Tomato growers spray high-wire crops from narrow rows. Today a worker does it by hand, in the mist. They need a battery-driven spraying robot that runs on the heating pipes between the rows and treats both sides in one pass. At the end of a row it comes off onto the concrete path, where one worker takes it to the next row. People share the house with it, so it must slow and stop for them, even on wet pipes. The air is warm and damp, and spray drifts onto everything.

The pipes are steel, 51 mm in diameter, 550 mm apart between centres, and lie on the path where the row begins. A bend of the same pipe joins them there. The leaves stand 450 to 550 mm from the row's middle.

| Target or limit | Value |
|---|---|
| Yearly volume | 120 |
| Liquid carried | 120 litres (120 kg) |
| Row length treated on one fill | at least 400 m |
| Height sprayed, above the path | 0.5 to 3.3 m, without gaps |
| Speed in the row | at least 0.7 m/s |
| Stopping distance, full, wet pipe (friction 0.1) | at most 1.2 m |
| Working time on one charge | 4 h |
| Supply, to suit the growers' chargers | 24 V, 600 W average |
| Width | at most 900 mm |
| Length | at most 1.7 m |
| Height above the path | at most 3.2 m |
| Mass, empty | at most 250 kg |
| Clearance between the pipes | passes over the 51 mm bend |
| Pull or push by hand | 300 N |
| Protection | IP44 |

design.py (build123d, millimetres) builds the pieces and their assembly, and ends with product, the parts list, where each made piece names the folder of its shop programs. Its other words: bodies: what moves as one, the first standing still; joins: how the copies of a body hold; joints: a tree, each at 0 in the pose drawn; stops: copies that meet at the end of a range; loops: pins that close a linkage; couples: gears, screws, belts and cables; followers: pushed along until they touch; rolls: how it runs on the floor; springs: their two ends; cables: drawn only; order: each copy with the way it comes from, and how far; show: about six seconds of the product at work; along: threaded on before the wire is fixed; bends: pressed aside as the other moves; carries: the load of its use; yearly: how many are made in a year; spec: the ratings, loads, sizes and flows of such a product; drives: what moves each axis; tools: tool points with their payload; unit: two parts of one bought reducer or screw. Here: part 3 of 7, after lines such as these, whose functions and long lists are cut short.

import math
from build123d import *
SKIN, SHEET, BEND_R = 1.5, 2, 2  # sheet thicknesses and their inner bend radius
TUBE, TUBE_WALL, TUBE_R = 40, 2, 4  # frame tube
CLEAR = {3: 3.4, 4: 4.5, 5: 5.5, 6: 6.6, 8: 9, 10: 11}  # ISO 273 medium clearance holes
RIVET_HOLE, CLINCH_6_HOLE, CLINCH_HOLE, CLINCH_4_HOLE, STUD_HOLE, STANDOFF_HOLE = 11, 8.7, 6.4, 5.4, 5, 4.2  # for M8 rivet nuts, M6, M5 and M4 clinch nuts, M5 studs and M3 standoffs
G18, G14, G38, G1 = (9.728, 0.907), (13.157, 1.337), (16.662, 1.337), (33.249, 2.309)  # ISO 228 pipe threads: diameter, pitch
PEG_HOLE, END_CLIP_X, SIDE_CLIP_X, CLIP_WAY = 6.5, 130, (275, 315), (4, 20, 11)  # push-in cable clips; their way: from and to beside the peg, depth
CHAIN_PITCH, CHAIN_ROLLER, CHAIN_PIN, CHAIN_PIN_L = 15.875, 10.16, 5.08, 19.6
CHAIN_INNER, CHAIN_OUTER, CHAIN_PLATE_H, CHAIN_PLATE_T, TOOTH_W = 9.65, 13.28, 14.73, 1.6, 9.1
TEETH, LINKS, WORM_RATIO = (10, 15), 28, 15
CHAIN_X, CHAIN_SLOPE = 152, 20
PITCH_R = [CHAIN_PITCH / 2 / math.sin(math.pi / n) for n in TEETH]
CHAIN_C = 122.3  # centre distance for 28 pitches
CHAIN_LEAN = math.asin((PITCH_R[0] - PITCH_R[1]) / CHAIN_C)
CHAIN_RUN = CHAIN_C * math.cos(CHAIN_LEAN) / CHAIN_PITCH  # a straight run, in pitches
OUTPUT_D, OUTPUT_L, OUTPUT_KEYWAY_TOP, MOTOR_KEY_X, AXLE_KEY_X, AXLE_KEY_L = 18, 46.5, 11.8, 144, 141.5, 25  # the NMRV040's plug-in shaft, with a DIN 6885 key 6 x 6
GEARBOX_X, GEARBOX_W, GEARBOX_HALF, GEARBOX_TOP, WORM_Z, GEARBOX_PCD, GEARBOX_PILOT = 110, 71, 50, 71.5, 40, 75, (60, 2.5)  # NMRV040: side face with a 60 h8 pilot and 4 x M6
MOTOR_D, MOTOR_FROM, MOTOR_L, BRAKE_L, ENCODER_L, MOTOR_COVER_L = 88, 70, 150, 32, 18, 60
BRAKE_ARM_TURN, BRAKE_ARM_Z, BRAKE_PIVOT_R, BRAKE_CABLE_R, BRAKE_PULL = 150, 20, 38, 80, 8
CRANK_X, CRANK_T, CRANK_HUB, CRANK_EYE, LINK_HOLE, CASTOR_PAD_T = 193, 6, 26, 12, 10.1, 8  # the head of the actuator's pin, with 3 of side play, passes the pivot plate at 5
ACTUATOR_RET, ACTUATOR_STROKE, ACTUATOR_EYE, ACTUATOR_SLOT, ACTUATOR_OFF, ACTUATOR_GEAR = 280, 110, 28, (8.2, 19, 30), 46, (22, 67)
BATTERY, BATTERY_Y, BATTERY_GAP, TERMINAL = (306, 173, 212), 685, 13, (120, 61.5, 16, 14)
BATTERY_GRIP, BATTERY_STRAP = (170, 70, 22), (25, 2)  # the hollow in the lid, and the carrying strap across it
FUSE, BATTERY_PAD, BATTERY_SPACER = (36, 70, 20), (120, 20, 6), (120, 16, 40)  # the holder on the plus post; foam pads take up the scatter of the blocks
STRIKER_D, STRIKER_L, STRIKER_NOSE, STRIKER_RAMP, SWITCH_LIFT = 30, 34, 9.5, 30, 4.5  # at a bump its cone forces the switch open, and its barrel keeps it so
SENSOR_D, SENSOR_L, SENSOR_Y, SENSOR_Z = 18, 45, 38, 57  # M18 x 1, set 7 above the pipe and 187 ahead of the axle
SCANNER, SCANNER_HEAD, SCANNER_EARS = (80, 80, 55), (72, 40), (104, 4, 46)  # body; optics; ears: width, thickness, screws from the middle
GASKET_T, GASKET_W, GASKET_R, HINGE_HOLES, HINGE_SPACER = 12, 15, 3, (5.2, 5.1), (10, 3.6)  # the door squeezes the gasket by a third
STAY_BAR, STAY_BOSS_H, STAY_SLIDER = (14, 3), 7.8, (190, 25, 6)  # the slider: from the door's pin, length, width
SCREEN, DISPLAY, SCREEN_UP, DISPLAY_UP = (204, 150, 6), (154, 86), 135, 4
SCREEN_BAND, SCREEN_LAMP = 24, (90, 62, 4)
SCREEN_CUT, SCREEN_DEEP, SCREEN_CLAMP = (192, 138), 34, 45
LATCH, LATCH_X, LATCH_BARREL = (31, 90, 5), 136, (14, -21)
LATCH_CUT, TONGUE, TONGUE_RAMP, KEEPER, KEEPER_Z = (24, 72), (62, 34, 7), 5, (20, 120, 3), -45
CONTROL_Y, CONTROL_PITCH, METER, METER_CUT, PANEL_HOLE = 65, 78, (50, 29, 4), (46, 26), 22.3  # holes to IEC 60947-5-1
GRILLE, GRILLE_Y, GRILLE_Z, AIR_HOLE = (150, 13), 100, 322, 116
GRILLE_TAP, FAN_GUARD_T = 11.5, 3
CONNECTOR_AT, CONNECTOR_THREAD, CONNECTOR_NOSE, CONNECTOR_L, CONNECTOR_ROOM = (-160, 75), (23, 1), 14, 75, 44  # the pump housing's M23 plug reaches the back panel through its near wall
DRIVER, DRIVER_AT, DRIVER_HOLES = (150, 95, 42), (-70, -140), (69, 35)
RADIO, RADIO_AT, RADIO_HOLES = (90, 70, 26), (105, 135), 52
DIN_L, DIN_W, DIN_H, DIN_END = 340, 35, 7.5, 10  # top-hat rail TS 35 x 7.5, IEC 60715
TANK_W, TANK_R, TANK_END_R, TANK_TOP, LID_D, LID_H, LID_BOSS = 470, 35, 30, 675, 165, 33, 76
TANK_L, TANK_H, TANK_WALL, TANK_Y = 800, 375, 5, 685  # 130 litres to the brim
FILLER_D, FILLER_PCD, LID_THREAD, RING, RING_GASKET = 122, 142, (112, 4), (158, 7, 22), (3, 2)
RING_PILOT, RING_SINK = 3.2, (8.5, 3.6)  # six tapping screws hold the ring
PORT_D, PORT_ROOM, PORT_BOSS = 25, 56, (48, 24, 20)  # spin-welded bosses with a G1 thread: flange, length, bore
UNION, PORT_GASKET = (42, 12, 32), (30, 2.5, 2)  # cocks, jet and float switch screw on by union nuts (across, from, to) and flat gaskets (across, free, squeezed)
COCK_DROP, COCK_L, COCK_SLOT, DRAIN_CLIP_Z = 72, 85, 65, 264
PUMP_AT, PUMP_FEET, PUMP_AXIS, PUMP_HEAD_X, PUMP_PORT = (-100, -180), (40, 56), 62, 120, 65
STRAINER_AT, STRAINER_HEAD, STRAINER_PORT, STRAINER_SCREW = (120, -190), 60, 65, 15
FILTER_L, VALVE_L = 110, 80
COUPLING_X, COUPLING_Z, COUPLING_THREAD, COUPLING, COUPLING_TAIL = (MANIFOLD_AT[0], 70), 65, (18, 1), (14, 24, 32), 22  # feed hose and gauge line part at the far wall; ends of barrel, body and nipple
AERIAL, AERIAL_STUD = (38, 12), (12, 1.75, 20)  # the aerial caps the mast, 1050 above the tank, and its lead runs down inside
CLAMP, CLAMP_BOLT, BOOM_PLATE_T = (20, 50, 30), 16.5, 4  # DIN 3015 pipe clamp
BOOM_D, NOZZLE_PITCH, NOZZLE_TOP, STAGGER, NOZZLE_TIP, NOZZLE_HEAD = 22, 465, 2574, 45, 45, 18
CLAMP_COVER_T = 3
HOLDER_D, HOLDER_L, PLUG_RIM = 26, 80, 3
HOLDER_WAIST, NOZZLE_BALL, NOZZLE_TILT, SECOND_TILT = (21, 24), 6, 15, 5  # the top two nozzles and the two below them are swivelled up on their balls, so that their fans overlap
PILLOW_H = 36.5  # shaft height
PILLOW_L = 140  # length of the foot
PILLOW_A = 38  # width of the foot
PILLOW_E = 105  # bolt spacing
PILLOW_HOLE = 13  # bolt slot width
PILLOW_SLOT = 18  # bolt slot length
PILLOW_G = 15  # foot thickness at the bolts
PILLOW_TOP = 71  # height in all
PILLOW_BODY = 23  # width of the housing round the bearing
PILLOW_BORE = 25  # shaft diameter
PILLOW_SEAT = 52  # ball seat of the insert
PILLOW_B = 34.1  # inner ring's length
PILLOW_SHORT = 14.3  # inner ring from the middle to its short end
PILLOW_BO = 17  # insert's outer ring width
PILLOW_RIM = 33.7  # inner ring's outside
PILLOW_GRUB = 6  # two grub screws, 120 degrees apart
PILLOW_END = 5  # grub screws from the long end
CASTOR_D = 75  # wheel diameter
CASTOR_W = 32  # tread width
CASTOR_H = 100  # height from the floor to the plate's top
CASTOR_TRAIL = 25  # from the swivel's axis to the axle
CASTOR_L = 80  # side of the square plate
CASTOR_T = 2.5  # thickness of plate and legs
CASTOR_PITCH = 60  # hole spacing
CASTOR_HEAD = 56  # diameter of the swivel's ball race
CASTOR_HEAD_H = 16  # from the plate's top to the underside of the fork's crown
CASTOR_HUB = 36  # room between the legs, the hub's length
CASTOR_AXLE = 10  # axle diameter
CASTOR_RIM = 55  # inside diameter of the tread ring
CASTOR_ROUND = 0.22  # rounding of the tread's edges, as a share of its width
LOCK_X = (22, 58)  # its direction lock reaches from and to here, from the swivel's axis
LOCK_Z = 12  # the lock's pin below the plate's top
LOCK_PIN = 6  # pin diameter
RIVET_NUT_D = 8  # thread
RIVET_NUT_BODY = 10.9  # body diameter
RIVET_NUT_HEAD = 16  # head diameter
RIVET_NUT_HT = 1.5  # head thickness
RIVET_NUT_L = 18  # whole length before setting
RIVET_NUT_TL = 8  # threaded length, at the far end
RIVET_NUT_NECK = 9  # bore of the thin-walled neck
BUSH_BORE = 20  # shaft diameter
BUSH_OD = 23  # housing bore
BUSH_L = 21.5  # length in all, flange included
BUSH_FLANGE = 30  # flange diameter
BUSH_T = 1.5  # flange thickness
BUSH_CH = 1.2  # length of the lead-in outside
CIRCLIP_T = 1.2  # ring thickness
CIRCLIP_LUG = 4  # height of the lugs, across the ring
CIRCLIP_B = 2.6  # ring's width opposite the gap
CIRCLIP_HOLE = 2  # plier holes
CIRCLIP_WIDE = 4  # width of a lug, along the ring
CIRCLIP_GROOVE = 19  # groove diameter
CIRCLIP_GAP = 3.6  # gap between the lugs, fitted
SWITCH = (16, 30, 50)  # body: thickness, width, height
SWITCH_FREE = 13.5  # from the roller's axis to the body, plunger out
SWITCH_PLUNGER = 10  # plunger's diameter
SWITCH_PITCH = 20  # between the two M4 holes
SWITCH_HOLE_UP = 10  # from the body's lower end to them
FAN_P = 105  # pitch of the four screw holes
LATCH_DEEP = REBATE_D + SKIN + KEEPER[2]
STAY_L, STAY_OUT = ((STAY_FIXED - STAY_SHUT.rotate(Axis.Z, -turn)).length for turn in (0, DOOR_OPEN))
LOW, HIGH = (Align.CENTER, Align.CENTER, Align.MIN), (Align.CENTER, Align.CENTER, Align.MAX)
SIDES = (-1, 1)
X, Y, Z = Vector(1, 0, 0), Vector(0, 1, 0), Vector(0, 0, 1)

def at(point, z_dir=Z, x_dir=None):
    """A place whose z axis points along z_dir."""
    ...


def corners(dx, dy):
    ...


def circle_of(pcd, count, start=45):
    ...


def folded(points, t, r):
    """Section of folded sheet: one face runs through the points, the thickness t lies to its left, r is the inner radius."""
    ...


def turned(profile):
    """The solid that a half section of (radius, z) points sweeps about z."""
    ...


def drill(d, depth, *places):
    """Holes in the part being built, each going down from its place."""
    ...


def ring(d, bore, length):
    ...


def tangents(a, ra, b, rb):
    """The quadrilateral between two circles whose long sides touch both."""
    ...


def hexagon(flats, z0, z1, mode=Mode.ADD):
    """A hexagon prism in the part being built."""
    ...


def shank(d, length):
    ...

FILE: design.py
def make_tapping_screw(d, length):
    with BuildPart() as part:
        add(turned([(0, -length), (0.1 * d, -length), (d / 2, 0.8 * d - length), (d / 2, 0), (4, 0), (4, 2), (2.6, 3.5), (0, 3.5)]))
        with Locations((0, 0, 3.5)):
            for turn in (0, 90):
                Box(4, 0.8, 4, rotation=(0, 0, turn), mode=Mode.SUBTRACT)
    return part.part


def make_thumb_screw(d, length):
    """DIN 464"""
    with BuildPart() as part:
        add(turned([(0, 0), (d, 0), (d, 1.5 * d), (2 * d, 1.5 * d), (2 * d, 2.3 * d), (0, 2.3 * d)]))
        with PolarLocations(2 * d, 16):
            Cylinder(0.12 * d, 2.3 * d, align=LOW, mode=Mode.SUBTRACT)
        add(shank(d, length))
    return part.part


def make_lock_nut(d):
    """ISO 10511"""
    flats, steel, high = {4: (7, 3.2, 5), 5: (8, 4.7, 6.2), 6: (10, 5.2, 7), 8: (13, 6.8, 9.2)}[d]
    with BuildPart() as part:
        hexagon(flats, 0, steel)
        Cylinder(0.47 * flats, high, align=LOW)
        drill(d, high, (0, 0, high))
    return part.part


def make_panel_nut(d, flats, high):
    with BuildPart() as part:
        hexagon(flats, 0, high)
        drill(d, high, (0, 0, high))
    return part.part


def make_clinch_nut(d=5):
    hole, body, high = {4: (CLINCH_4_HOLE, 7.9, 2), 5: (CLINCH_HOLE, 8.7, 2), 6: (CLINCH_6_HOLE, 11, 4)}[d]
    return turned([(d / 2, -0.9), (hole / 2, -0.9), (hole / 2, 0), (body / 2, 0), (body / 2, high), (d / 2, high)])


def make_stud(length, d=5):
    """Press-in stud or threaded rod, from z = 0 upward."""
    return turned([(0, 0), (d / 2, 0), (d / 2, length - 0.6), (d / 2 - 0.6, length), (0, length)])


def make_threaded_rod(d, length):
    return shank(d, length)


def make_set_screw(length):
    """ISO 4026 M6"""
    with BuildPart() as part:
        add(shank(6, length))
        hexagon(3, -2.5, 0, Mode.SUBTRACT)
    return part.part


def make_key(width, high, length):
    """DIN 6885 A"""
    with BuildPart() as part:
        with BuildSketch():
            SlotOverall(length, width)
        extrude(amount=high)
        chamfer(part.edges().group_by(Axis.Z)[0] + part.edges().group_by(Axis.Z)[-1], 0.3)
    return part.part


def make_grommet(hole, bore):
    """For a 2 mm panel whose outer face is z = 0."""
    lip, thick = hole / 2 + {20: 2, 40: 4}[hole], 2.2 if hole > 20 else 1.8
    with BuildPart() as part:
        add(turned([(bore / 2, thick), (lip, thick), (lip, 0), (hole / 2, 0), (hole / 2, -SHEET), (lip, -SHEET), (lip, -SHEET - thick), (bore / 2, -SHEET - thick)]))
        fillet(part.edges().group_by(Axis.Z)[0] + part.edges().group_by(Axis.Z)[-1], 0.4 * thick)
    return part.part


def make_cable_clip():
    """Its split peg snaps into the tube above z = 0; the cables run along x."""
    r, (near, far, deep) = PEG_HOLE / 2, CLIP_WAY
    with BuildPart() as part:
        with BuildSketch(Plane.YZ):
            Polygon((6, 0), (-near, 0), (-near, -deep), (-far, -deep), (-far, 0), (-far - 2, 0), (-far - 2, -deep - 2), (2 - near, -deep - 2), (2 - near, -3), (6, -3), align=None)
        extrude(amount=4, both=True)
        add(turned([(0, 0), (r - 0.1, 0), (r - 0.1, TUBE_WALL), (r + 0.4, TUBE_WALL), (r - 1, 7), (0, 7)]))
        Box(2 * PEG_HOLE, 3.6, 7, align=LOW, mode=Mode.SUBTRACT)
    return part.part


# ---- Bought drive parts

def make_sprocket(teeth, bore, hub, length, key, key_top):
    """ISO 606 10B-1; the hub points along +z, the keyway and a tooth gap along +x, the set screw along +y."""
    pitch_r, seat = CHAIN_PITCH / 2 / math.sin(math.pi / teeth), CHAIN_ROLLER / 2 + 0.25
    tip, half = pitch_r + 3.4, TOOTH_W / 2
    with BuildPart() as part:
        add(turned([(bore / 2, -half), (tip - 8, -half), (tip, 2 - half), (tip, half - 2), (tip - 8, half), (hub / 2, half), (hub / 2, length - half), (bore / 2, length - half)]))
        with BuildSketch(mode=Mode.PRIVATE) as gap:
            with Locations((pitch_r, 0)):
                Circle(seat)
            Polygon((pitch_r - 0.45 * seat, -0.893 * seat), (pitch_r + 6, -seat - 3.6), (pitch_r + 6, seat + 3.6), (pitch_r - 0.45 * seat, 0.893 * seat), align=None)
        with BuildSketch():
            with PolarLocations(0, teeth):
                add(gap.sketch)
        extrude(amount=half, both=True, mode=Mode.SUBTRACT)
        with Locations((key_top / 2, 0, 0)):
            Box(key_top, key, 3 * length, mode=Mode.SUBTRACT)
        drill(6, hub / 2, at((0, hub / 2, length / 2), Y))
    return part.part


def chain_pins():
    """The pins, clockwise from the top of the small sprocket; the large one turns about x = CHAIN_C."""
    (r1, r2), lean, run = PITCH_R, math.degrees(CHAIN_LEAN), CHAIN_RUN
    wrap, far, pins = TEETH[1] * (0.5 - lean / 180), X * CHAIN_C, []
    for s in range(LINKS):
        if s < run:
            pins.append(Vector(s * CHAIN_PITCH, r1).rotate(Axis.Z, -lean))
        elif s < run + wrap:
            pins.append(far + Vector(0, r2).rotate(Axis.Z, -lean - (s - run) * 360 / TEETH[1]))
        elif s < 2 * run + wrap:
            pins.append(far + Vector((run + wrap - s) * CHAIN_PITCH, -r2).rotate(Axis.Z, lean))
        else:
            pins.append(Vector(0, r1).rotate(Axis.Z, -lean + (LINKS - s) * 360 / TEETH[0]))
    return pins


def make_chain():
    pins, plate = chain_pins(), (CHAIN_OUTER - CHAIN_INNER) / 2
    with BuildPart() as part:
        for first, z, thick in ((0, CHAIN_INNER / 2, plate), (1, CHAIN_OUTER / 2 + 0.05, CHAIN_PLATE_T)):
            with BuildSketch(Plane.XY.offset(z), Plane.XY.offset(-z - thick)):
                for a, b in list(zip(pins, pins[1:] + pins[:1]))[first::2]:
                    SlotCenterPoint((a + b) / 2, b, CHAIN_PLATE_H)
            extrude(amount=thick)
        with Locations(*pins):
            Cylinder(CHAIN_ROLLER / 2, CHAIN_INNER)
            Cylinder(CHAIN_PIN / 2, CHAIN_PIN_L)
    return part.part


def make_gearbox():
    """Origin on the output axis in the mounting face; the worm lies along y."""
    worm = at((-GEARBOX_W / 2, 0, WORM_Z), Y)
    with BuildPart() as part:
        with BuildSketch(Plane.YZ):
            with Locations((0, (GEARBOX_TOP - GEARBOX_HALF) / 2)):
                RectangleRounded(2 * GEARBOX_HALF, GEARBOX_TOP + GEARBOX_HALF, 10)
        extrude(amount=-GEARBOX_W)
        with Locations(at((-GEARBOX_W / 2, 0, 0), X)):
            Cylinder(GEARBOX_PILOT[0] / 2, GEARBOX_W + 2 * GEARBOX_PILOT[1])
        with Locations(*[(-GEARBOX_W / 2, s * GEARBOX_HALF, -14) for s in SIDES]):
            with GridLocations(17, 0, 3, 1):
                Box(11, 16, 52, mode=Mode.SUBTRACT)  # pockets between the cooling ribs
        with Locations(worm):
            Cylinder(30, MOTOR_FROM, align=LOW)
            with Locations((0, 0, MOTOR_FROM)):
                Cylinder(MOTOR_D / 2 + 1, 8, align=HIGH)
            Cylinder(11, 60, mode=Mode.SUBTRACT)
        drill(15.1, MOTOR_FROM + 44, worm * Pos(0, 0, MOTOR_FROM))
        drill(68, 40, at((20 - GEARBOX_W / 2, 0, 0), X))
        drill(OUTPUT_D + 0.1, GEARBOX_W + 2 * GEARBOX_PILOT[1], at((GEARBOX_PILOT[1], 0, 0), X))
        drill(6, 12, *[at((0, y, z), X) for y, z in circle_of(GEARBOX_PCD, 4)])
    return part.part


def make_gearbox_output():
    """Worm wheel and shaft; z runs from the chain's plane into the gearbox."""
    face = CHAIN_X - GEARBOX_X
    with BuildPart() as part:
        with Locations((0, 0, face - OUTPUT_L)):
            Cylinder(OUTPUT_D / 2, OUTPUT_L + GEARBOX_W, align=LOW)
        with Locations((0, 0, face + GEARBOX_W / 2)):
            Cylinder(31, 20)
            Cylinder(17, 39.8)
        with BuildSketch(Plane.YZ.offset(OUTPUT_D / 2)):
            with Locations((0, CHAIN_X - MOTOR_KEY_X)):
                SlotOverall(20, 6, rotation=90)
        extrude(amount=-3.5, mode=Mode.SUBTRACT)
    return part.part


def make_motor_stator():
    """z = 0 on the gearbox's flange: end shields, can and magnets."""
    r = MOTOR_D / 2
    return turned([(7.55, 0), (r, 0), (r, MOTOR_L), (7.55, MOTOR_L), (7.55, MOTOR_L - 10), (r - 5, MOTOR_L - 10), (r - 5, 105), (29, 105), (29, 25), (r - 5, 25), (r - 5, 10), (7.55, 10)])


def make_motor_rotor():
    """Worm, armature, commutator, and the tail for brake and encoder."""
    w, tail = -MOTOR_FROM, MOTOR_L + BRAKE_L + ENCODER_L - 3
    return turned([(0, w - 43), (7.5, w - 43), (7.5, w - 25), (8.5, w - 25), (8.5, w + 25), (7.5, w + 25), (7.5, 10.1), (12, 10.1), (22, 16), (22, 25), (28, 25), (28, 105), (22, 105), (22, 114), (15, 117),
                   (15, MOTOR_L - 10.1), (7.5, MOTOR_L - 10.1), (7.5, MOTOR_L - 1), (5, MOTOR_L - 1), (5, tail), (0, tail)])


def brake_arm():
    """The release lever's pivot on the brake; x points along the lever."""
    return Rot(0, 0, BRAKE_ARM_TURN) * Pos(BRAKE_PIVOT_R, 0, BRAKE_ARM_Z)


def make_motor_brake():
    with BuildPart() as part:
        add(turned([(5.1, 0), (38, 0), (38, 5), (30, 5), (30, 10), (38, 10), (38, BRAKE_L), (5.1, BRAKE_L)]))
        with Locations(brake_arm()):
            Cylinder(4.1, 8.2, rotation=(90, 0, 0), mode=Mode.SUBTRACT)
    return part.part


def make_brake_lever():
    with BuildPart() as part:
        Cylinder(4, 8, rotation=(90, 0, 0))
        with Locations(at((0, 0, 0), X)):
            Cylinder(3, BRAKE_CABLE_R - BRAKE_PIVOT_R + 5, align=LOW)
    return part.part


def make_motor_encoder():
    return turned([(5.1, 0), (22, 0), (22, ENCODER_L), (0, ENCODER_L), (0, ENCODER_L - 2), (5.1, ENCODER_L - 2)])


def make_motor_cover():
    r = MOTOR_D / 2
    with BuildPart() as part:
        add(turned([(r - 1.5, 0), (r, 0), (r, MOTOR_COVER_L - 4), (r - 4, MOTOR_COVER_L), (0, MOTOR_COVER_L), (0, MOTOR_COVER_L - 1.5), (r - 4.6, MOTOR_COVER_L - 1.5), (r - 1.5, MOTOR_COVER_L - 4.6)]))
        with Locations(*[at((1 - r, 0, z), -X) for z in (18, 42)]):
            Cylinder(9, 18, align=LOW)  # glands: armature; brake and encoder
        drill(10, 6, brake_arm() * at((8, 0, 0), X))  # the release lever's boot is not drawn
        with BuildSketch(Plane(Rot(0, 0, BRAKE_ARM_TURN) * Pos(BRAKE_CABLE_R, 0, 1))):  # the abutment of its cable
            with Locations((8, 0)):
                Rectangle(BRAKE_CABLE_R + 9 - r, 14, align=(Align.MAX, Align.CENTER))
            Circle(2.8, mode=Mode.SUBTRACT)
        extrude(amount=3)
    return part.part


def actuator_eye(z, way, deep):
    """Pin hole and fork slot of the eye at z, which opens toward way."""
    drill(LINK_HOLE + 0.1, ACTUATOR_EYE, at((0, ACTUATOR_EYE / 2, z), Y))
    with Locations((0, 0, z - way * deep)):
        Box(2 * ACTUATOR_EYE, ACTUATOR_SLOT[0], 2 * ACTUATOR_EYE, align=LOW if way > 0 else HIGH, mode=Mode.SUBTRACT)


def make_actuator():
    """Origin on the rear pin, which lies along y; the rod points to +z, the motor lies at -x."""
    low, high = ACTUATOR_GEAR
    with BuildPart() as part:
        with BuildSketch(Plane.XY.offset(low)):
            with Locations((-ACTUATOR_OFF / 2, 0)):
                SlotCenterToCenter(ACTUATOR_OFF, 52)
        extrude(amount=high - low)
        fillet(part.edges().group_by(Axis.Z)[0] + part.edges().group_by(Axis.Z)[-1], 2.5)
        with BuildSketch(Plane.XZ):
            Circle(ACTUATOR_EYE / 2)
            Rectangle(ACTUATOR_EYE, low, align=(Align.CENTER, Align.MIN))
        extrude(amount=ACTUATOR_EYE / 2, both=True)
        actuator_eye(0, -1, ACTUATOR_SLOT[1])
        with Locations((0, 0, high)):
            Cylinder(19, ACTUATOR_RET - high - 35, align=LOW)
            with Locations((-ACTUATOR_OFF, 0, 0)):
                Cylinder(21, 92, align=LOW)
        with Locations((-ACTUATOR_OFF, 0, high + 92)):
            Cylinder(5, 8, align=LOW)  # gland
        drill(ACTUATOR_EYE + 0.2, ACTUATOR_RET - high + 2, (0, 0, ACTUATOR_RET))
    return part.part


def make_actuator_rod():
    with BuildPart() as part:
        with Locations((0, 0, ACTUATOR_GEAR[1])):
            Cylinder(ACTUATOR_EYE / 2, ACTUATOR_RET + 13 - ACTUATOR_GEAR[1], align=LOW)
        chamfer(part.edges().group_by(Axis.Z)[-1], 2)
        actuator_eye(ACTUATOR_RET, 1, ACTUATOR_SLOT[2])
    return part.part

# ---- Bought electrics

def make_battery():
    with BuildPart() as part:
        Box(*BATTERY, align=LOW)
        fillet(part.edges().filter_by(Axis.Z) + part.edges().group_by(Axis.Z)[0], 4)
        with Locations(*[(s * TERMINAL[0], TERMINAL[1], BATTERY[2]) for s in SIDES]):
            Cylinder(TERMINAL[2] / 2, TERMINAL[3], align=LOW)
        with Locations((0, 0, BATTERY[2])):
            Box(*BATTERY_GRIP, align=HIGH, mode=Mode.SUBTRACT)
            Box(BATTERY_GRIP[0], *BATTERY_STRAP, align=HIGH)
    return part.part


def make_pad(sizes):
    with BuildPart() as part:
        Box(*sizes, align=LOW)
    return part.part


def make_battery_fuse():
    """Origin on the battery under the post that its eye clamps; the body lies toward -y."""
    with BuildPart() as part:
        with Locations((0, -14 - FUSE[1] / 2, 0)):
            Box(*FUSE, align=LOW)
        fillet(part.edges().filter_by(Axis.Z), 3)
        with BuildSketch(Plane.XY.offset(4)):
            SlotCenterPoint((0, -4), (0, 0), TERMINAL[2] + 8)
            Circle(TERMINAL[2] / 2, mode=Mode.SUBTRACT)
        extrude(amount=8)
    return part.part


def make_sensor(d):
    return turned([(0, 0), (d / 2 - 0.7, 0), (d / 2, 0.7), (d / 2, SENSOR_L - 6), (4, SENSOR_L - 6), (4, SENSOR_L), (0, SENSOR_L)])


def make_scanner():
    """z = 0 on its bracket; the optics point down."""
    (d, high), (wide, thick, screw) = SCANNER_HEAD, SCANNER_EARS
    with BuildPart() as part:
        Box(*SCANNER, align=HIGH)
        fillet(part.edges().filter_by(Axis.Z), 4)
        with Locations((0, 0, -SCANNER[2])):
            Cone(d / 2 - 3, d / 2, high, align=HIGH)
        Box(wide, 20, thick, align=HIGH)
        drill(CLEAR[4], thick, *[(s * screw, 0, 0) for s in SIDES])
    return part.part


def panel_unit(collar, high, deep, well=0.0):
    """A 22 mm panel device: collar on z = 0, threaded barrel and terminals below."""
    with BuildPart() as part:
        add(turned([(0, -deep), (9, -deep), (9, 12 - deep), (11, 12 - deep), (11, 0), (collar / 2, 0), (collar / 2, high - 1.5), (collar / 2 - 1.5, high), (0, high)]))
        if well:
            drill(18, well, (0, 0, high))
    return part.part


def make_control_body():
    return panel_unit(26, 11, 42, 4)


def make_start_button():
    return turned([(0, 7), (9, 7), (9, 11), (11.5, 11), (11.5, 18.5), (10, 20), (0, 20)])


def make_key_knob():
    with BuildPart() as part:
        add(turned([(0, 7), (9, 7), (9, 11), (11, 11), (9, 22), (0, 22)]))
        with BuildSketch(Plane.YZ):
            with Locations((0, 32)):
                Circle(10)
                Circle(2, mode=Mode.SUBTRACT)
            with Locations((0, 23)):
                Rectangle(9, 6)
        extrude(amount=2, both=True)
    return part.part


def make_selector_knob():
    with BuildPart() as part:
        add(turned([(0, 7), (9, 7), (9, 11), (12, 11), (12, 17), (0, 17)]))
        with BuildSketch(Plane.XY.offset(17)):
            SlotOverall(23, 8)
        extrude(amount=9)
    return part.part


def make_stop_head():
    return turned([(0, 7), (9, 7), (9, 11), (13, 11), (13, 21), (18, 23), (18, 26), (12, 28), (0, 29)])


def make_battery_meter():
    w, d = METER_CUT
    with BuildPart() as part:
        Box(*METER, align=LOW)
        chamfer(part.edges().group_by(Axis.Z)[-1], 1)
        Box(w - 0.2, d - 0.2, 20, align=HIGH)
        with BuildSketch(Plane.XZ):
            for s in SIDES:
                add(Face(Wire.make_polygon([(s * (w / 2 - 0.1), -SHEET), (s * (w / 2 + 0.5), -SHEET), (s * (w / 2 - 0.1), -9)])))  # snap barbs
        extrude(amount=5, both=True)
        with Locations((0, 0, METER[2])):
            Box(w - 8, d - 8, 1, mode=Mode.SUBTRACT)
    return part.part


def make_release_handle():
    """A quarter turn winds the cable in on a face cam in the barrel."""
    with BuildPart() as part:
        with BuildSketch(Plane.XY.offset(4)):
            SlotOverall(64, 12, rotation=90)
        extrude(amount=9)
        with Locations((0, 0, 4)):
            Cylinder(3, 34, align=HIGH)
    return part.part


def make_release_body():
    with BuildPart() as part:
        add(panel_unit(46, 4, 42))
        drill(6.2, 46, (0, 0, 4))
    return part.part


def make_isolator():
    with BuildPart() as part:
        add(panel_unit(46, 4, 40))
        with BuildSketch(Plane.XY.offset(4)):
            SlotOverall(42, 10, rotation=90)
        extrude(amount=9)
    return part.part


def make_aerial():
    with BuildPart() as part:
        Cylinder(AERIAL[0] / 2, AERIAL[1], align=LOW)
        fillet(part.edges().group_by(Axis.Z)[-1], 5)
        Cylinder(AERIAL_STUD[0] / 2, AERIAL_STUD[2], align=HIGH)
    return part.part


def make_housing_socket():
    with BuildPart() as part:
        add(panel_unit(30, 4, 30))
        Cylinder(CONNECTOR_THREAD[0] / 2, CONNECTOR_NOSE, align=LOW)
        drill(2.2, 10, *[(x, y, CONNECTOR_NOSE) for x, y in circle_of(13, 8)])
    return part.part


def make_housing_plug():
    """Origin as its socket's: screw ring, body and gland."""
    with BuildPart() as part:
        add(turned([(0, 5), (14, 5), (14, 40), (12, 42), (12, CONNECTOR_L - 2), (10, CONNECTOR_L), (0, CONNECTOR_L)]))
        drill(CONNECTOR_THREAD[0], CONNECTOR_NOSE, (0, 0, CONNECTOR_NOSE))
    return part.part


def make_charge_socket():
    """Its contacts are sleeves, sunk 6 into the two holes."""
    with BuildPart() as part:
        add(panel_unit(30, 9, 30))
        drill(3.2, 16, (-5, 0, 9), (5, 0, 9))
    return part.part


def make_socket_cap():
    return turned([(14.5, 1), (17, 1), (17, 11), (16, 12), (0, 12), (0, 9), (14.5, 9)])


def make_screen():
    """z = 0 on the door; four notches behind it take the clamps."""
    with BuildPart() as part:
        with BuildSketch():
            RectangleRounded(SCREEN[0], SCREEN[1], 6)
        extrude(amount=SCREEN[2])
        chamfer(part.edges().group_by(Axis.Z)[-1], 2)
        Box(SCREEN_CUT[0] - 0.6, SCREEN_CUT[1] - 0.6, SCREEN_DEEP, align=HIGH)
        with Locations((0, DISPLAY_UP, SCREEN[2])):
            Box(*DISPLAY, 3, align=HIGH, mode=Mode.SUBTRACT)
        with Locations((0, SCREEN_BAND - SCREEN[1] / 2, SCREEN[2])):
            Box(SCREEN[0], 1.5, 1, align=HIGH, mode=Mode.SUBTRACT)  # seam of the bezel's lower strip
        drill(SCREEN_LAMP[2], 1, (SCREEN_LAMP[0], SCREEN_LAMP[1], SCREEN[2]))  # window of the status lamp
        with Locations(*[(x, y, -14) for x, y in corners(SCREEN_CUT[0] / 2 - 0.3, SCREEN_CLAMP)]):
            Box(6, 12, 4, mode=Mode.SUBTRACT)
    return part.part


def make_display():
    with BuildPart() as part:
        Box(*DISPLAY, 2, align=LOW)
    return part.part


def make_screen_clamp():
    """Hooks into the screen at y < 0; its screw bears on the door at z = 0."""
    with BuildPart() as part:
        with Locations((0, 4, SKIN - 14)):
            Box(12, 14, 4)
        with Locations((0, 7, 0)):
            Cylinder(2, 22, align=HIGH)
    return part.part


def make_latch_housing():
    with BuildPart() as part:
        with BuildSketch():
            SlotOverall(LATCH[1], LATCH[0], rotation=90)
        extrude(amount=LATCH[2])
        fillet(part.edges().group_by(Axis.Z)[-1], 2)
        with BuildSketch():
            RectangleRounded(*LATCH_CUT, 8)
        extrude(amount=-16)
        with BuildSketch(Plane.XY.offset(LATCH[2])):
            with Locations((0, 12)):
                SlotOverall(44, 19, rotation=90)
                SlotOverall(42, 17, rotation=90, mode=Mode.SUBTRACT)  # seam of the pop-out grip
        extrude(amount=-1.5, mode=Mode.SUBTRACT)
        drill(13, 1, (0, 24, LATCH[2]))
        drill(LATCH_BARREL[0] + 0.1, 30, (0, LATCH_BARREL[1], LATCH[2]))
        drill(LATCH_BARREL[0] + 3.1, 2, (0, LATCH_BARREL[1], LATCH[2]))
    return part.part


def make_latch_clamp():
    with BuildPart() as part:
        with BuildSketch():
            RectangleRounded(LATCH_CUT[0] + 10, LATCH_CUT[1] + 10, 10)
            RectangleRounded(*LATCH_CUT, 8, mode=Mode.SUBTRACT)
        extrude(amount=-8)
    return part.part


def make_latch_barrel():
    r, back = LATCH_BARREL[0] / 2, -LATCH_DEEP
    with BuildPart() as part:
        add(turned([(0, back), (r, back), (r, LATCH[2] - 1.9), (r + 1.5, LATCH[2] - 1.9), (r + 1.5, LATCH[2]), (0, LATCH[2])]))
        with Locations((0, 0, back)):
            Box(8, 8, TONGUE[2], align=HIGH)
        with Locations((0, 0, LATCH[2])):
            Box(2, 8, 8, mode=Mode.SUBTRACT)
        drill(5, 14, at((0, 0, back - TONGUE[2]), -Z))
    return part.part


def make_latch_tongue():
    with BuildPart() as part:
        with BuildSketch(Plane.XY.offset(-TONGUE_RAMP)) as plan:
            with Locations(((TONGUE[0] - TONGUE[1] / 2) / 2, 0)):
                SlotOverall(TONGUE[0] + TONGUE[1] / 2, TONGUE[1])
        extrude(amount=TONGUE_RAMP - TONGUE[2])
        extrude(plan.sketch, amount=TONGUE_RAMP, taper=65)  # the ramp that draws the door onto its gasket
        Box(8, 8, TONGUE[2], align=HIGH, mode=Mode.SUBTRACT)
    return part.part


def stay_bar(length, low):
    """One bar of the sliding stay, along x from its eye."""
    with BuildPart() as part:
        with BuildSketch(Plane.XY.offset(low)):
            SlotCenterPoint((length / 2, 0), (0, 0), STAY_BAR[0])
        extrude(amount=STAY_BAR[1])
        Cylinder(STAY_BAR[0] / 2, STAY_BOSS_H, align=LOW)
        drill(HINGE_HOLES[0], STAY_BOSS_H, (0, 0, STAY_BOSS_H))
    return part.part


def make_stay_track():
    start, length, width = STAY_SLIDER
    shut, out = STAY_L - start - length - 5, STAY_OUT - start
    with BuildPart() as part:
        add(stay_bar(out + 5, 0.8))
        with BuildSketch():
            SlotCenterPoint(((shut + out) / 2, 0), (out, 0), width + 0.1)
        extrude(amount=STAY_BOSS_H, mode=Mode.SUBTRACT)
    return part.part


def make_stay_arm():
    start, length, width = STAY_SLIDER
    with BuildPart() as part:
        add(stay_bar(start + length, STAY_BAR[1] + 1))
        with BuildSketch():
            SlotCenterPoint((start + length / 2, 0), (start, 0), width)
        extrude(amount=STAY_BAR[1] + 1)
    return part.part


def make_fan_guard():
    with BuildPart() as part:
        with BuildSketch():
            for r in range(58, 13, -9):
                Circle(r)
                Circle(r - 2, mode=Mode.SUBTRACT)
            Circle(13)
            for turn in (45, -45):
                Rectangle(FAN_P * math.sqrt(2), 3, rotation=turn)
            with Locations(*corners(FAN_P / 2, FAN_P / 2)):
                Circle(5)
                Circle(CLEAR[4] / 2, mode=Mode.SUBTRACT)
        extrude(amount=FAN_GUARD_T)
    return part.part


def make_grille():
    side, high = GRILLE
    with BuildPart() as part:
        with BuildSketch():
            RectangleRounded(side, side, 6)
        extrude(amount=high)
        chamfer(part.edges().group_by(Axis.Z)[-1], 2)
        drill(AIR_HOLE, high - 4, at((0, 0, 0), -Z))
        with Locations((0, 0, high)):
            with GridLocations(0, 11, 1, 11):
                Box(side - 24, 6, 8, mode=Mode.SUBTRACT)
        drill(4, GRILLE_TAP, *[at((x, y, 0), -Z) for x, y in corners(FAN_P / 2, FAN_P / 2)])
    return part.part


def make_din_rail(length):
    with BuildPart() as part:
        with BuildSketch(Plane.YZ):
            add(folded([(-DIN_W / 2, DIN_H - 1), (-13.5, DIN_H - 1), (-13.5, 0), (13.5, 0), (13.5, DIN_H - 1), (DIN_W / 2, DIN_H - 1)], 1, 0.8))
        extrude(amount=length / 2, both=True)
        drill(CLEAR[4], 1, *[(s * (length / 2 - DIN_END), 0, 1) for s in SIDES])
    return part.part


def make_din_device(w, h, d, pitch=8.5, rows=(0.39,)):
    """A housing that clips on the top-hat rail, with rows of screw terminals on both shoulders."""
    with BuildPart() as part:
        with BuildSketch(Plane.YZ):
            Polygon((-h / 2, 3), (h / 2, 3), (h / 2, 0.7 * d), (0.28 * h, 0.7 * d), (0.28 * h, d), (-0.28 * h, d), (-0.28 * h, 0.7 * d), (-h / 2, 0.7 * d), align=None)
            lip, catch = DIN_W / 2 + 0.1, DIN_W / 2 - 0.6
            Polygon((-lip, 3), (lip, 3), (catch, DIN_H - 1), (lip, DIN_H - 1), (lip, DIN_H), (-lip, DIN_H), (-lip, DIN_H - 1), (-catch, DIN_H - 1), align=None, mode=Mode.SUBTRACT)
        extrude(amount=w / 2, both=True)
        ways = int(w / pitch + 0.01)
        drill(0.6 * pitch, 4, *[((k - (ways - 1) / 2) * pitch, s * row * h, 0.7 * d) for k in range(ways) for row in rows for s in SIDES])
    return part.part


def make_motor_driver():
    w, h, d = DRIVER
    with BuildPart() as part:
        Box(w, h, 3, align=LOW)
        Box(w - 26, h, d, align=LOW)
        with Locations((0, 0, d)):
            with GridLocations(10, 0, 11, 1):
                Box(6, h, 24, mode=Mode.SUBTRACT)
        drill(CLEAR[4], 3, *[(x, y, 3) for x, y in corners(*DRIVER_HOLES)])
    return part.part


def make_radio():
    with BuildPart() as part:
        Box(*RADIO, align=LOW)
        fillet(part.edges().filter_by(Axis.Z), 3)
        Box(2 * RADIO_HOLES + 12, 30, 3, align=LOW)
        with Locations(at((25, RADIO[1] / 2, RADIO[2] / 2), Y)):
            Cylinder(4, 12, align=LOW)  # aerial socket
        drill(CLEAR[4], 3, *[(s * RADIO_HOLES, 0, 3) for s in SIDES])
    return part.part


# ---- Bought liquid parts

def barb(hose, length):
    """A hose tail along z."""
    r, step = hose / 2, length / 4
    ribs = [point for k in range(1, 4) for point in ((r, k * step), (r + 0.6, k * step))]
    return turned([(0, 0), (r, 0), *ribs, (r - 0.3, length), (0, length)])


def make_hose_barb(thread, tail, flats, collar, hose, length, bore):
    with BuildPart() as part:
        Cylinder(thread / 2, tail, align=HIGH)
        hexagon(flats, 0, collar)
        with Locations((0, 0, collar)):
            add(barb(hose, length))
        drill(bore, tail + collar + length, (0, 0, collar + length))
    return part.part


def make_lid_ring():
    d, high, deep = RING
    r = LID_THREAD[0] / 2
    with BuildPart() as part:
        add(turned([(r, high), (d / 2, high), (d / 2, 0), (FILLER_D / 2 - 0.5, 0), (FILLER_D / 2 - 0.5, -deep), (r - 4, -deep), (r - 4, -14), (r, -14)]))
        drill(CLEAR[4], high, *[(x, y, high) for x, y in circle_of(FILLER_PCD, 6, 0)])
        drill(*RING_SINK, *[(x, y, high) for x, y in circle_of(FILLER_PCD, 6, 0)])
    return part.part


def make_ring_gasket():
    with BuildPart() as part:
        add(ring(RING[0], FILLER_D, RING_GASKET[0]))
        drill(CLEAR[4], RING_GASKET[0], *[(x, y, RING_GASKET[0]) for x, y in circle_of(FILLER_PCD, 6, 0)])
    return part.part


def make_lid():
    r, rim, top = LID_THREAD[0] / 2, LID_D / 2, RING[1]
    with BuildPart() as part:
        with BuildSketch(Plane.XZ):
            with BuildLine():
                Polyline((LID_BOSS / 2, 21), (LID_BOSS / 2, LID_H - 4), (LID_BOSS / 2 - 6, LID_H), (1.5, LID_H), (1.5, LID_H - 3), (LID_BOSS / 2 - 4, LID_H - 5), (LID_BOSS / 2 - 4, 17), (r - 6, 15), (r - 6, -8), (r, -8),
                         (r, top), (rim - 2.5, top), (rim - 2.5, 2), (rim, 2), (rim, top + 3))
                RadiusArc((rim, top + 3), (LID_BOSS / 2, 21), -110)
            make_face()
        revolve(axis=Axis.Z)
    return part.part


def make_basket():
    r = LID_THREAD[0] / 2
    with BuildPart() as part:
        add(turned([(r - 1, 2), (r - 1, 0), (r - 4.5, 0), (r - 10, -150), (0, -150), (0, -148.5), (r - 11.5, -148.5), (r - 6, 2)]))
        with Locations((0, 0, -85)):
            with PolarLocations(r - 8, 18):
                Box(14, 2, 110, mode=Mode.SUBTRACT)
    return part.part


def make_tank_boss():
    """z = 0 is the tank's outside, and z points away from it; so too in the fittings that it takes."""
    flange, length, bore = PORT_BOSS
    return turned([(bore / 2, -TANK_WALL), (PORT_D / 2, -TANK_WALL), (PORT_D / 2, 0), (flange / 2, 0), (flange / 2, 5), (G1[0] / 2, 7), (G1[0] / 2, length), (bore / 2, length)])


def union_nut():
    """A tank fitting's flange and its captive G1 nut, which lets it be clamped at any angle."""
    d, start, end = UNION
    seat = PORT_BOSS[1] + PORT_GASKET[2]
    with BuildPart() as part:
        add(turned([(0, seat), (G1[0] / 2, seat), (G1[0] / 2, start), (d / 2, start), (d / 2, end - 2), (d / 2 - 2, end), (0, end)]))
        with PolarLocations(d / 2 + 1, 12):
            Cylinder(2.5, end, align=LOW, mode=Mode.SUBTRACT)
    return part.part


def make_tank_cock(hose):
    """Elbow and ball valve; the tail points along +x."""
    with BuildPart() as part:
        add(union_nut())
        with Locations((0, 0, UNION[2])):
            Cylinder(14, COCK_DROP + 14 - UNION[2], align=LOW)
        with Locations(at((0, 0, COCK_DROP), X)):
            Cylinder(13, COCK_L - 28, align=LOW)
            with Locations((0, 0, 35)):
                Cylinder(18, 26)
            with Locations((0, 0, COCK_L - 28)):
                add(barb(hose, 28))
        with Locations((35, 0, COCK_DROP + 16)):
            Cylinder(5, 12, align=LOW)
            with Locations((0, 0, 12)):
                Box(46, 8, 8, align=LOW)
        drill(15, COCK_DROP + 7, at((0, 0, 0), -Z))
        drill(0.8 * hose, COCK_L, at((COCK_L, 0, COCK_DROP), X))
    return part.part


def make_return_jet():
    with BuildPart() as part:
        add(union_nut())
        with Locations((0, 0, UNION[2])):
            add(barb(10, 22))
            Cylinder(8, UNION[2] + 35, align=HIGH)
        drill(7, UNION[2] + 50, (0, 0, UNION[2] + 22))
        drill(4, 16, at((0, 8, -25), Y))
    return part.part


def make_level_switch():
    """Its float passes through the boss."""
    with BuildPart() as part:
        add(union_nut())
        with Locations((0, 0, UNION[2])):
            Cylinder(4, UNION[2] + 55, align=HIGH)
        with Locations((0, 0, -30)):
            Cylinder(PORT_BOSS[2] / 2 - 1, 28)
    return part.part


def make_coupling(hose):
    """Bulkhead half of a dry-break coupling; z = 0 on the wall's outside."""
    barrel, body, _ = COUPLING
    with BuildPart() as part:
        hexagon(24, 0, 6)
        Cylinder(10, body, align=LOW)
        Cylinder(COUPLING_THREAD[0] / 2, barrel, align=HIGH)
        with Locations(at((0, 0, -barrel), -Z)):
            add(barb(hose, COUPLING_TAIL))
        drill(11, 16, (0, 0, body))
        drill(0.8 * hose - 0.4, body + barrel + COUPLING_TAIL, (0, 0, body))
    return part.part


def make_nipple(hose):
    _, body, collar = COUPLING
    with BuildPart() as part:
        add(turned([(0, body - 16), (5.5, body - 16), (5.5, body), (8, body), (8, collar), (0, collar)]))
        with Locations((0, 0, collar)):
            add(barb(hose, COUPLING_TAIL))
        drill(0.8 * hose - 0.4, collar + COUPLING_TAIL, (0, 0, collar + COUPLING_TAIL))
    return part.part


def make_pump():
    """Origin on the tray; the motor lies along x, the ports along y."""
    with BuildPart() as part:
        with BuildSketch(Plane.XY.offset(12)):
            RectangleRounded(2 * PUMP_FEET[0] + 26, 2 * PUMP_FEET[1] + 26, 10)
            with Locations(*corners(*PUMP_FEET)):
                Circle(6, mode=Mode.SUBTRACT)
        extrude(amount=2.5)
        with Locations((0, 0, 14)):
            Box(90, 40, 14, align=LOW)
        with Locations(at((-75, 0, PUMP_AXIS), X)):
            Cylinder(42, 160, align=LOW)
        with BuildSketch(Plane.YZ.offset(85)):
            with Locations((0, PUMP_AXIS)):
                RectangleRounded(76, 92, 18)
        extrude(amount=2 * (PUMP_HEAD_X - 85))
        with Locations((2 * PUMP_HEAD_X - 75, 0, PUMP_AXIS)):
            Box(20, 36, 44)  # pressure switch
        for s, hose in ((-1, 19), (1, 13)):
            with Locations(at((PUMP_HEAD_X, s * 37, PUMP_AXIS), Y * s)):
                add(barb(hose, PUMP_PORT - 37))
            drill(hose - 4, PUMP_PORT - 10, at((PUMP_HEAD_X, s * PUMP_PORT, PUMP_AXIS), Y * s))
    return part.part


def make_pump_foot():
    return turned([(2.6, 0), (11, 0), (10, 12), (6, 12), (6, 14.5), (9, 14.5), (9, 18), (2.6, 18)])


def make_strainer_head():
    """Origin between the ports, which lie along y."""
    with BuildPart() as part:
        with BuildSketch(Plane.XY.offset(-22)):
            RectangleRounded(STRAINER_HEAD, 74, 10)
        extrude(amount=42)
        for s in SIDES:
            with Locations(at((0, s * 37, 0), Y * s)):
                add(barb(19, STRAINER_PORT - 37))
            drill(15, STRAINER_PORT - 4, at((0, s * STRAINER_PORT, 0), Y * s))
            drill(14, 22, at((0, s * 12, -22), -Z))
        drill(5, 15, *[at((STRAINER_HEAD / 2, s * STRAINER_SCREW, 0), X) for s in SIDES])
    return part.part


def make_strainer_bowl():
    return turned([(28, 0), (28, -14), (26, -14), (24, -80), (14, -90), (0, -90), (0, -87), (13, -87), (21, -79), (23, 0)])


def make_line_filter():
    with BuildPart() as part:
        add(turned([(0, -12), (G38[0] / 2, -12), (G38[0] / 2, 0), (13, 0), (22, 8), (22, FILTER_L - 38), (11, FILTER_L - 28), (0, FILTER_L - 28)]))
        with Locations((0, 0, FILTER_L - 28)):
            add(barb(13, 28))
        drill(10, FILTER_L + 12, (0, 0, FILTER_L))
        drill(36, FILTER_L - 52, (0, 0, FILTER_L - 40))
    return part.part


def make_solenoid_valve():
    """The coil stands along +y."""
    with BuildPart() as part:
        Cylinder(G38[0] / 2, 12, align=HIGH)
        Box(30, 30, VALVE_L - 24, align=LOW)
        with Locations((0, 0, VALVE_L - 24)):
            add(barb(8, 24))
        with Locations(at((0, 15, 28), Y)):
            Cylinder(8, 8, align=LOW)
            with Locations((0, 0, 8)):
                Box(32, 38, 42, align=LOW)
        drill(6.5, VALVE_L + 12, (0, 0, VALVE_L))
    return part.part


def make_regulator():
    """The return tail points along +x."""
    with BuildPart() as part:
        add(turned([(0, -9), (G38[0] / 2, -9), (G38[0] / 2, 0), (16, 0), (16, 48), (10, 54), (10, 64), (19, 64), (19, 80), (16, 84), (0, 84)]))
        with Locations(at((14, 0, 26), X)):
            add(barb(10, 26))
        drill(8, 38, at((0, 0, -9), -Z))
        drill(7, 40, at((40, 0, 26), X))
    return part.part


def make_transmitter():
    with BuildPart() as part:
        Cylinder(G14[0] / 2, 9, align=HIGH)
        hexagon(19, 0, 8)
        Cylinder(9.4, 48, align=LOW)
        Cylinder(5, 58, align=LOW)
    return part.part


def make_pipe_clamp():
    """One half; z = 0 is the parting face, the pipe runs along y."""
    with BuildPart() as part:
        with Locations((0, 0, 0.3)):
            Box(CLAMP[1], CLAMP[2], CLAMP[0] - 0.3, align=LOW)
        drill(BOOM_D, CLAMP[2], at((0, CLAMP[2] / 2, 0), Y))
        drill(CLEAR[6], CLAMP[0], *[(s * CLAMP_BOLT, 0, CLAMP[0]) for s in SIDES])
    return part.part


def make_clamp_cover():
    with BuildPart() as part:
        Box(CLAMP[1] - 2, CLAMP[2], CLAMP_COVER_T, align=LOW)
        drill(CLEAR[6], CLAMP_COVER_T, *[(s * CLAMP_BOLT, 0, CLAMP_COVER_T) for s in SIDES])
    return part.part


def nozzle_ball(tilt):
    """The middle of a nozzle's ball; z points along the spray."""
    return Pos(0, 0, NOZZLE_BALL) * Rot(0, tilt, 0)


def make_nozzle(tilt=0):
    """G1/8; z = 0 on the holder."""
    tip, r = NOZZLE_TIP - HOLDER_D / 2 - NOZZLE_BALL, NOZZLE_HEAD / 2
    with BuildPart() as part:
        add(turned([(0, -6), (G18[0] / 2, -6), (G18[0] / 2, 0), (5.5, 0), (5.5, 3), (0, 3)]))
        with Locations(nozzle_ball(tilt)):
            Sphere(5.2)
            add(turned([(0, 0), (4, 0), (4, 5), (r - 1.5, 7), (r, 10), (r, 18), (r - 2, 22), (3.5, tip), (0, tip)]))
            Sphere(2.5, mode=Mode.SUBTRACT)
            Cylinder(2, tip - 4, align=LOW, mode=Mode.SUBTRACT)
            Cylinder(0.6, tip, align=LOW, mode=Mode.SUBTRACT)
        drill(4, NOZZLE_BALL + 6, (0, 0, NOZZLE_BALL))
    return part.part


# ---- Catalogue units

def make_pillow_housing():
    hub = PILLOW_TOP - PILLOW_H
    with BuildPart() as housing:
        with BuildSketch():
            RectangleRounded(PILLOW_L, PILLOW_A, 0.3 * PILLOW_A)
        extrude(amount=PILLOW_G)
        fillet(housing.edges().group_by(Axis.Z)[-1], 2)
        with BuildSketch(Plane.XZ):
            with Locations((0, PILLOW_H)):
                Circle(hub)
            Polygon((-1.12 * hub, 0.5 * PILLOW_G), (1.12 * hub, 0.5 * PILLOW_G), (hub, PILLOW_H), (-hub, PILLOW_H), align=None)
        extrude(amount=PILLOW_BODY / 2, both=True)
        split(bisect_by=Plane.XY)  # nothing hangs below the foot
        with Locations(Pos(0, 0, PILLOW_H) * Rot(0, 40, 0)):  # the grease nipple
            Cylinder(3.5, hub + 3, align=(Align.CENTER, Align.CENTER, Align.MIN))
            Cylinder(2.2, hub + 7, align=(Align.CENTER, Align.CENTER, Align.MIN))
        with Locations((0, 0, PILLOW_H)):
            Sphere(PILLOW_SEAT / 2 + 0.2, mode=Mode.SUBTRACT)  # the insert swivels in this seat
        with Locations((0, PILLOW_BODY / 2, PILLOW_H)):
            Box(PILLOW_BO + 0.6, PILLOW_BODY, PILLOW_SEAT + 0.4, mode=Mode.SUBTRACT)  # the insert goes in here, turned on edge
        Box(1.7 * hub, PILLOW_A - 14, 0.6 * PILLOW_G, mode=Mode.SUBTRACT)  # hollow below
        with BuildSketch():
            with Locations((-PILLOW_E / 2, 0), (PILLOW_E / 2, 0)):
                SlotOverall(PILLOW_SLOT, PILLOW_HOLE)
        extrude(amount=PILLOW_G, mode=Mode.SUBTRACT)
    return housing.part


def make_pillow_outer_ring():
    with BuildPart() as ring:
        Sphere(PILLOW_SEAT / 2)
        Cylinder(PILLOW_SEAT, PILLOW_BO, mode=Mode.INTERSECT)
        Cylinder(PILLOW_RIM / 2 + 0.05, PILLOW_BO, mode=Mode.SUBTRACT)
        with Locations((0, 0, -PILLOW_BO / 2), (0, 0, PILLOW_BO / 2)):
            Cylinder(0.2 * PILLOW_RIM + 0.3 * PILLOW_SEAT, 2.4, mode=Mode.SUBTRACT)  # the seals lie a little deep
    return ring.part


def grub_seats():
    """Where the two grub screws bear on the shaft."""
    return [Pos(0, 0, PILLOW_B - PILLOW_END - PILLOW_SHORT) * Rot(0, 0, turn) * at((PILLOW_BORE / 2, 0, 0), X) for turn in (30, 150)]


def make_pillow_inner_ring():
    with BuildPart() as ring:
        with Locations((0, 0, -PILLOW_SHORT)):
            Cylinder(PILLOW_RIM / 2, PILLOW_B, align=LOW)
        chamfer(ring.edges().filter_by(GeomType.CIRCLE), 0.6)
        Cylinder(PILLOW_BORE / 2, 3 * PILLOW_B, mode=Mode.SUBTRACT)
        drill(PILLOW_GRUB, 8, *[seat * Pos(0, 0, 6) for seat in grub_seats()])
    return ring.part


def make_castor_plate():
    with BuildPart() as plate:
        with BuildSketch():
            RectangleRounded(CASTOR_L, CASTOR_L, 8)
            with Locations(*corners(CASTOR_PITCH / 2, CASTOR_PITCH / 2)):
                Circle(CLEAR[8] / 2, mode=Mode.SUBTRACT)
        extrude(amount=-CASTOR_T)
        Cylinder(CASTOR_HEAD / 2 - 2, CASTOR_HEAD_H / 2, align=HIGH)  # the upper ball race
        Cylinder(6, CASTOR_HEAD_H, align=HIGH)  # king pin
        with Locations((0, 0, -CASTOR_HEAD_H)):
            Cylinder(9, 2, align=HIGH)
    return plate.part


def castor_axle():
    return at((0, CASTOR_TRAIL, CASTOR_D / 2 - CASTOR_H), X)


def make_castor_fork():
    with BuildPart() as fork:
        with Locations((0, 0, -CASTOR_HEAD_H + 0.1)):
            add(ring(CASTOR_HEAD, 12.2, CASTOR_HEAD_H / 2 - 0.2))
        with PolarLocations(CASTOR_HEAD / 2, 4):  # notches for a direction lock
            Box(CASTOR_HEAD - 2 * LOCK_X[0] + 1, LOCK_PIN + 0.2, 2 * CASTOR_HEAD_H, mode=Mode.SUBTRACT)
        for s in SIDES:  # the legs taper from the crown to the axle
            with BuildSketch(Plane.YZ.offset(s * (CASTOR_HUB + CASTOR_T) / 2)):
                add(tangents((0, -CASTOR_HEAD_H - 6), 17, (CASTOR_TRAIL, CASTOR_D / 2 - CASTOR_H), CASTOR_AXLE))
                with Locations((0, -CASTOR_HEAD_H - 5)):
                    Rectangle(34, 16)
                with Locations((CASTOR_TRAIL, CASTOR_D / 2 - CASTOR_H)):
                    Circle(CASTOR_AXLE)
            extrude(amount=CASTOR_T / 2, both=True)
        with Locations(castor_axle()):
            Cylinder(CASTOR_AXLE / 2, CASTOR_HUB + 2 * CASTOR_T + 4)
    return fork.part


def make_castor_wheel():
    with BuildPart() as wheel:
        with Locations(castor_axle()):
            Cylinder(CASTOR_D / 2, CASTOR_W)
            fillet(wheel.edges().filter_by(GeomType.CIRCLE), CASTOR_W * CASTOR_ROUND)
            Cylinder(CASTOR_RIM / 2, CASTOR_W, mode=Mode.SUBTRACT)
            Cylinder(CASTOR_RIM / 2, CASTOR_W * 0.4)  # the wheel's web, set in from the tread
            Cylinder(CASTOR_AXLE * 1.15, CASTOR_HUB - 0.4)
            Cylinder(CASTOR_AXLE / 2 + 0.1, CASTOR_HUB, mode=Mode.SUBTRACT)
    return wheel.part


def make_direction_lock():
    """Origin as the castor plate's; it goes under two of its screws."""
    (start, end), crown = LOCK_X, CASTOR_HEAD / 2 + 1
    with BuildPart() as lock:
        with BuildSketch(Plane.XY.offset(-CASTOR_T)):
            with Locations(((start + end) / 2, 0)):
                RectangleRounded(end - start, CASTOR_L, 6)
            Circle(crown - 0.5, mode=Mode.SUBTRACT)
            with Locations(*[(CASTOR_PITCH / 2, s * CASTOR_PITCH / 2) for s in SIDES]):
                Circle(CLEAR[8] / 2, mode=Mode.SUBTRACT)
        extrude(amount=-CASTOR_T)
        with Locations(((crown + end) / 2, 0, -LOCK_Z)):
            Box(end - crown, 2 * LOCK_PIN, 2 * (LOCK_Z - 2 * CASTOR_T))
        drill(LOCK_PIN + 0.1, end - crown, at((end, 0, -LOCK_Z), X))
    return lock.part


def make_lock_pin():
    """z runs out from the swivel's axis."""
    (tip, knob), r = LOCK_X, LOCK_PIN / 2
    return turned([(0, tip), (r - 0.8, tip), (r, tip + 0.8), (r, knob), (5, knob), (5, knob + 8), (10, knob + 11), (10, knob + 16), (0, knob + 16)])


def make_rivet_nut():
    with BuildPart() as nut:
        Cylinder(RIVET_NUT_HEAD / 2, RIVET_NUT_HT, align=(Align.CENTER, Align.CENTER, Align.MIN))
        Cylinder(RIVET_NUT_BODY / 2, RIVET_NUT_L - RIVET_NUT_HT, align=(Align.CENTER, Align.CENTER, Align.MAX))
        chamfer(nut.faces().sort_by(Axis.Z)[0].edges(), 0.4)
        with Locations((0, 0, (RIVET_NUT_HT - RIVET_NUT_L) / 2 - 0.3)):
            with PolarLocations(RIVET_NUT_BODY / 2, 24):  # straight knurl
                Box(0.3, 0.06 * RIVET_NUT_BODY, RIVET_NUT_L - RIVET_NUT_HT - 0.6, mode=Mode.SUBTRACT)
        Cylinder(RIVET_NUT_D / 2, 3 * RIVET_NUT_L, mode=Mode.SUBTRACT)
        with Locations((0, 0, RIVET_NUT_HT - RIVET_NUT_L + RIVET_NUT_TL)):  # the neck that folds
            Cylinder(RIVET_NUT_NECK / 2, RIVET_NUT_L, align=(Align.CENTER, Align.CENTER, Align.MIN), mode=Mode.SUBTRACT)
    return nut.part


def make_bush():
    with BuildPart() as bush:
        with Locations((0, 0, BUSH_T - BUSH_L)):
            Cylinder(BUSH_OD / 2, BUSH_L, align=(Align.CENTER, Align.CENTER, Align.MIN))
        chamfer(bush.edges().filter_by(GeomType.CIRCLE).sort_by(Axis.Z)[0], BUSH_CH, BUSH_CH * math.tan(math.radians(30)), reference=bush.faces().filter_by(GeomType.CYLINDER)[0])
        Cylinder(BUSH_FLANGE / 2, BUSH_T, align=(Align.CENTER, Align.CENTER, Align.MIN))
        Cylinder(BUSH_BORE / 2, 3 * BUSH_L, mode=Mode.SUBTRACT)
        rims = bush.edges().filter_by(GeomType.CIRCLE)
        chamfer(rims.group_by(Axis.Z)[-1].sort_by(SortBy.RADIUS)[0], 0.3 * BUSH_T)
        fillet(rims.group_by(Axis.Z)[-1].sort_by(SortBy.RADIUS)[-1], 0.2 * BUSH_T)
    return bush.part


def make_circlip():
    inner = CIRCLIP_GROOVE / 2  # it sits on the groove's floor
    across = CIRCLIP_GAP / 2 + CIRCLIP_WIDE / 2  # from the middle to a plier hole
    with BuildPart() as ring:
        with BuildSketch() as flat:
            with Locations((0, 0.2 * CIRCLIP_B)):
                Circle(inner + 0.8 * CIRCLIP_B)  # off centre: the ring thins towards its lugs
            with Locations((-across, -0.6 * inner), (across, -0.6 * inner)):
                Rectangle(CIRCLIP_WIDE, inner + CIRCLIP_LUG, align=(Align.CENTER, Align.MAX))
            Circle(inner + CIRCLIP_LUG, mode=Mode.INTERSECT)
            Circle(inner, mode=Mode.SUBTRACT)
            Rectangle(CIRCLIP_GAP, inner + 2 * CIRCLIP_LUG, align=(Align.CENTER, Align.MAX), mode=Mode.SUBTRACT)
            fillet(flat.vertices(), 0.15 * CIRCLIP_B)
            down = math.sqrt((inner + CIRCLIP_LUG - CIRCLIP_HOLE) ** 2 - across**2)
            with Locations((-across, -down), (across, -down)):
                Circle(CIRCLIP_HOLE / 2, mode=Mode.SUBTRACT)  # for the pliers
        extrude(amount=CIRCLIP_T)
    return ring.part


def make_switch_body():
    """Origin on the roller's axis, which lies along x; the lead leaves at the top."""
    with BuildPart() as body:
        with Locations((0, 0, SWITCH_FREE)):
            Box(*SWITCH, align=LOW)
            fillet(body.edges().filter_by(Axis.Z), 1.5)
            Cylinder(SWITCH[0] / 2 - 1, 2, align=HIGH)
        drill(SWITCH_PLUNGER + 0.1, 2 * SWITCH_FREE + SWITCH_LIFT + 1, at((0, 0, 0), -Z))
        drill(CLEAR[4], SWITCH[0], *[at((SWITCH[0] / 2, s * SWITCH_PITCH / 2, SWITCH_FREE + SWITCH_HOLE_UP), X) for s in SIDES])
    return body.part
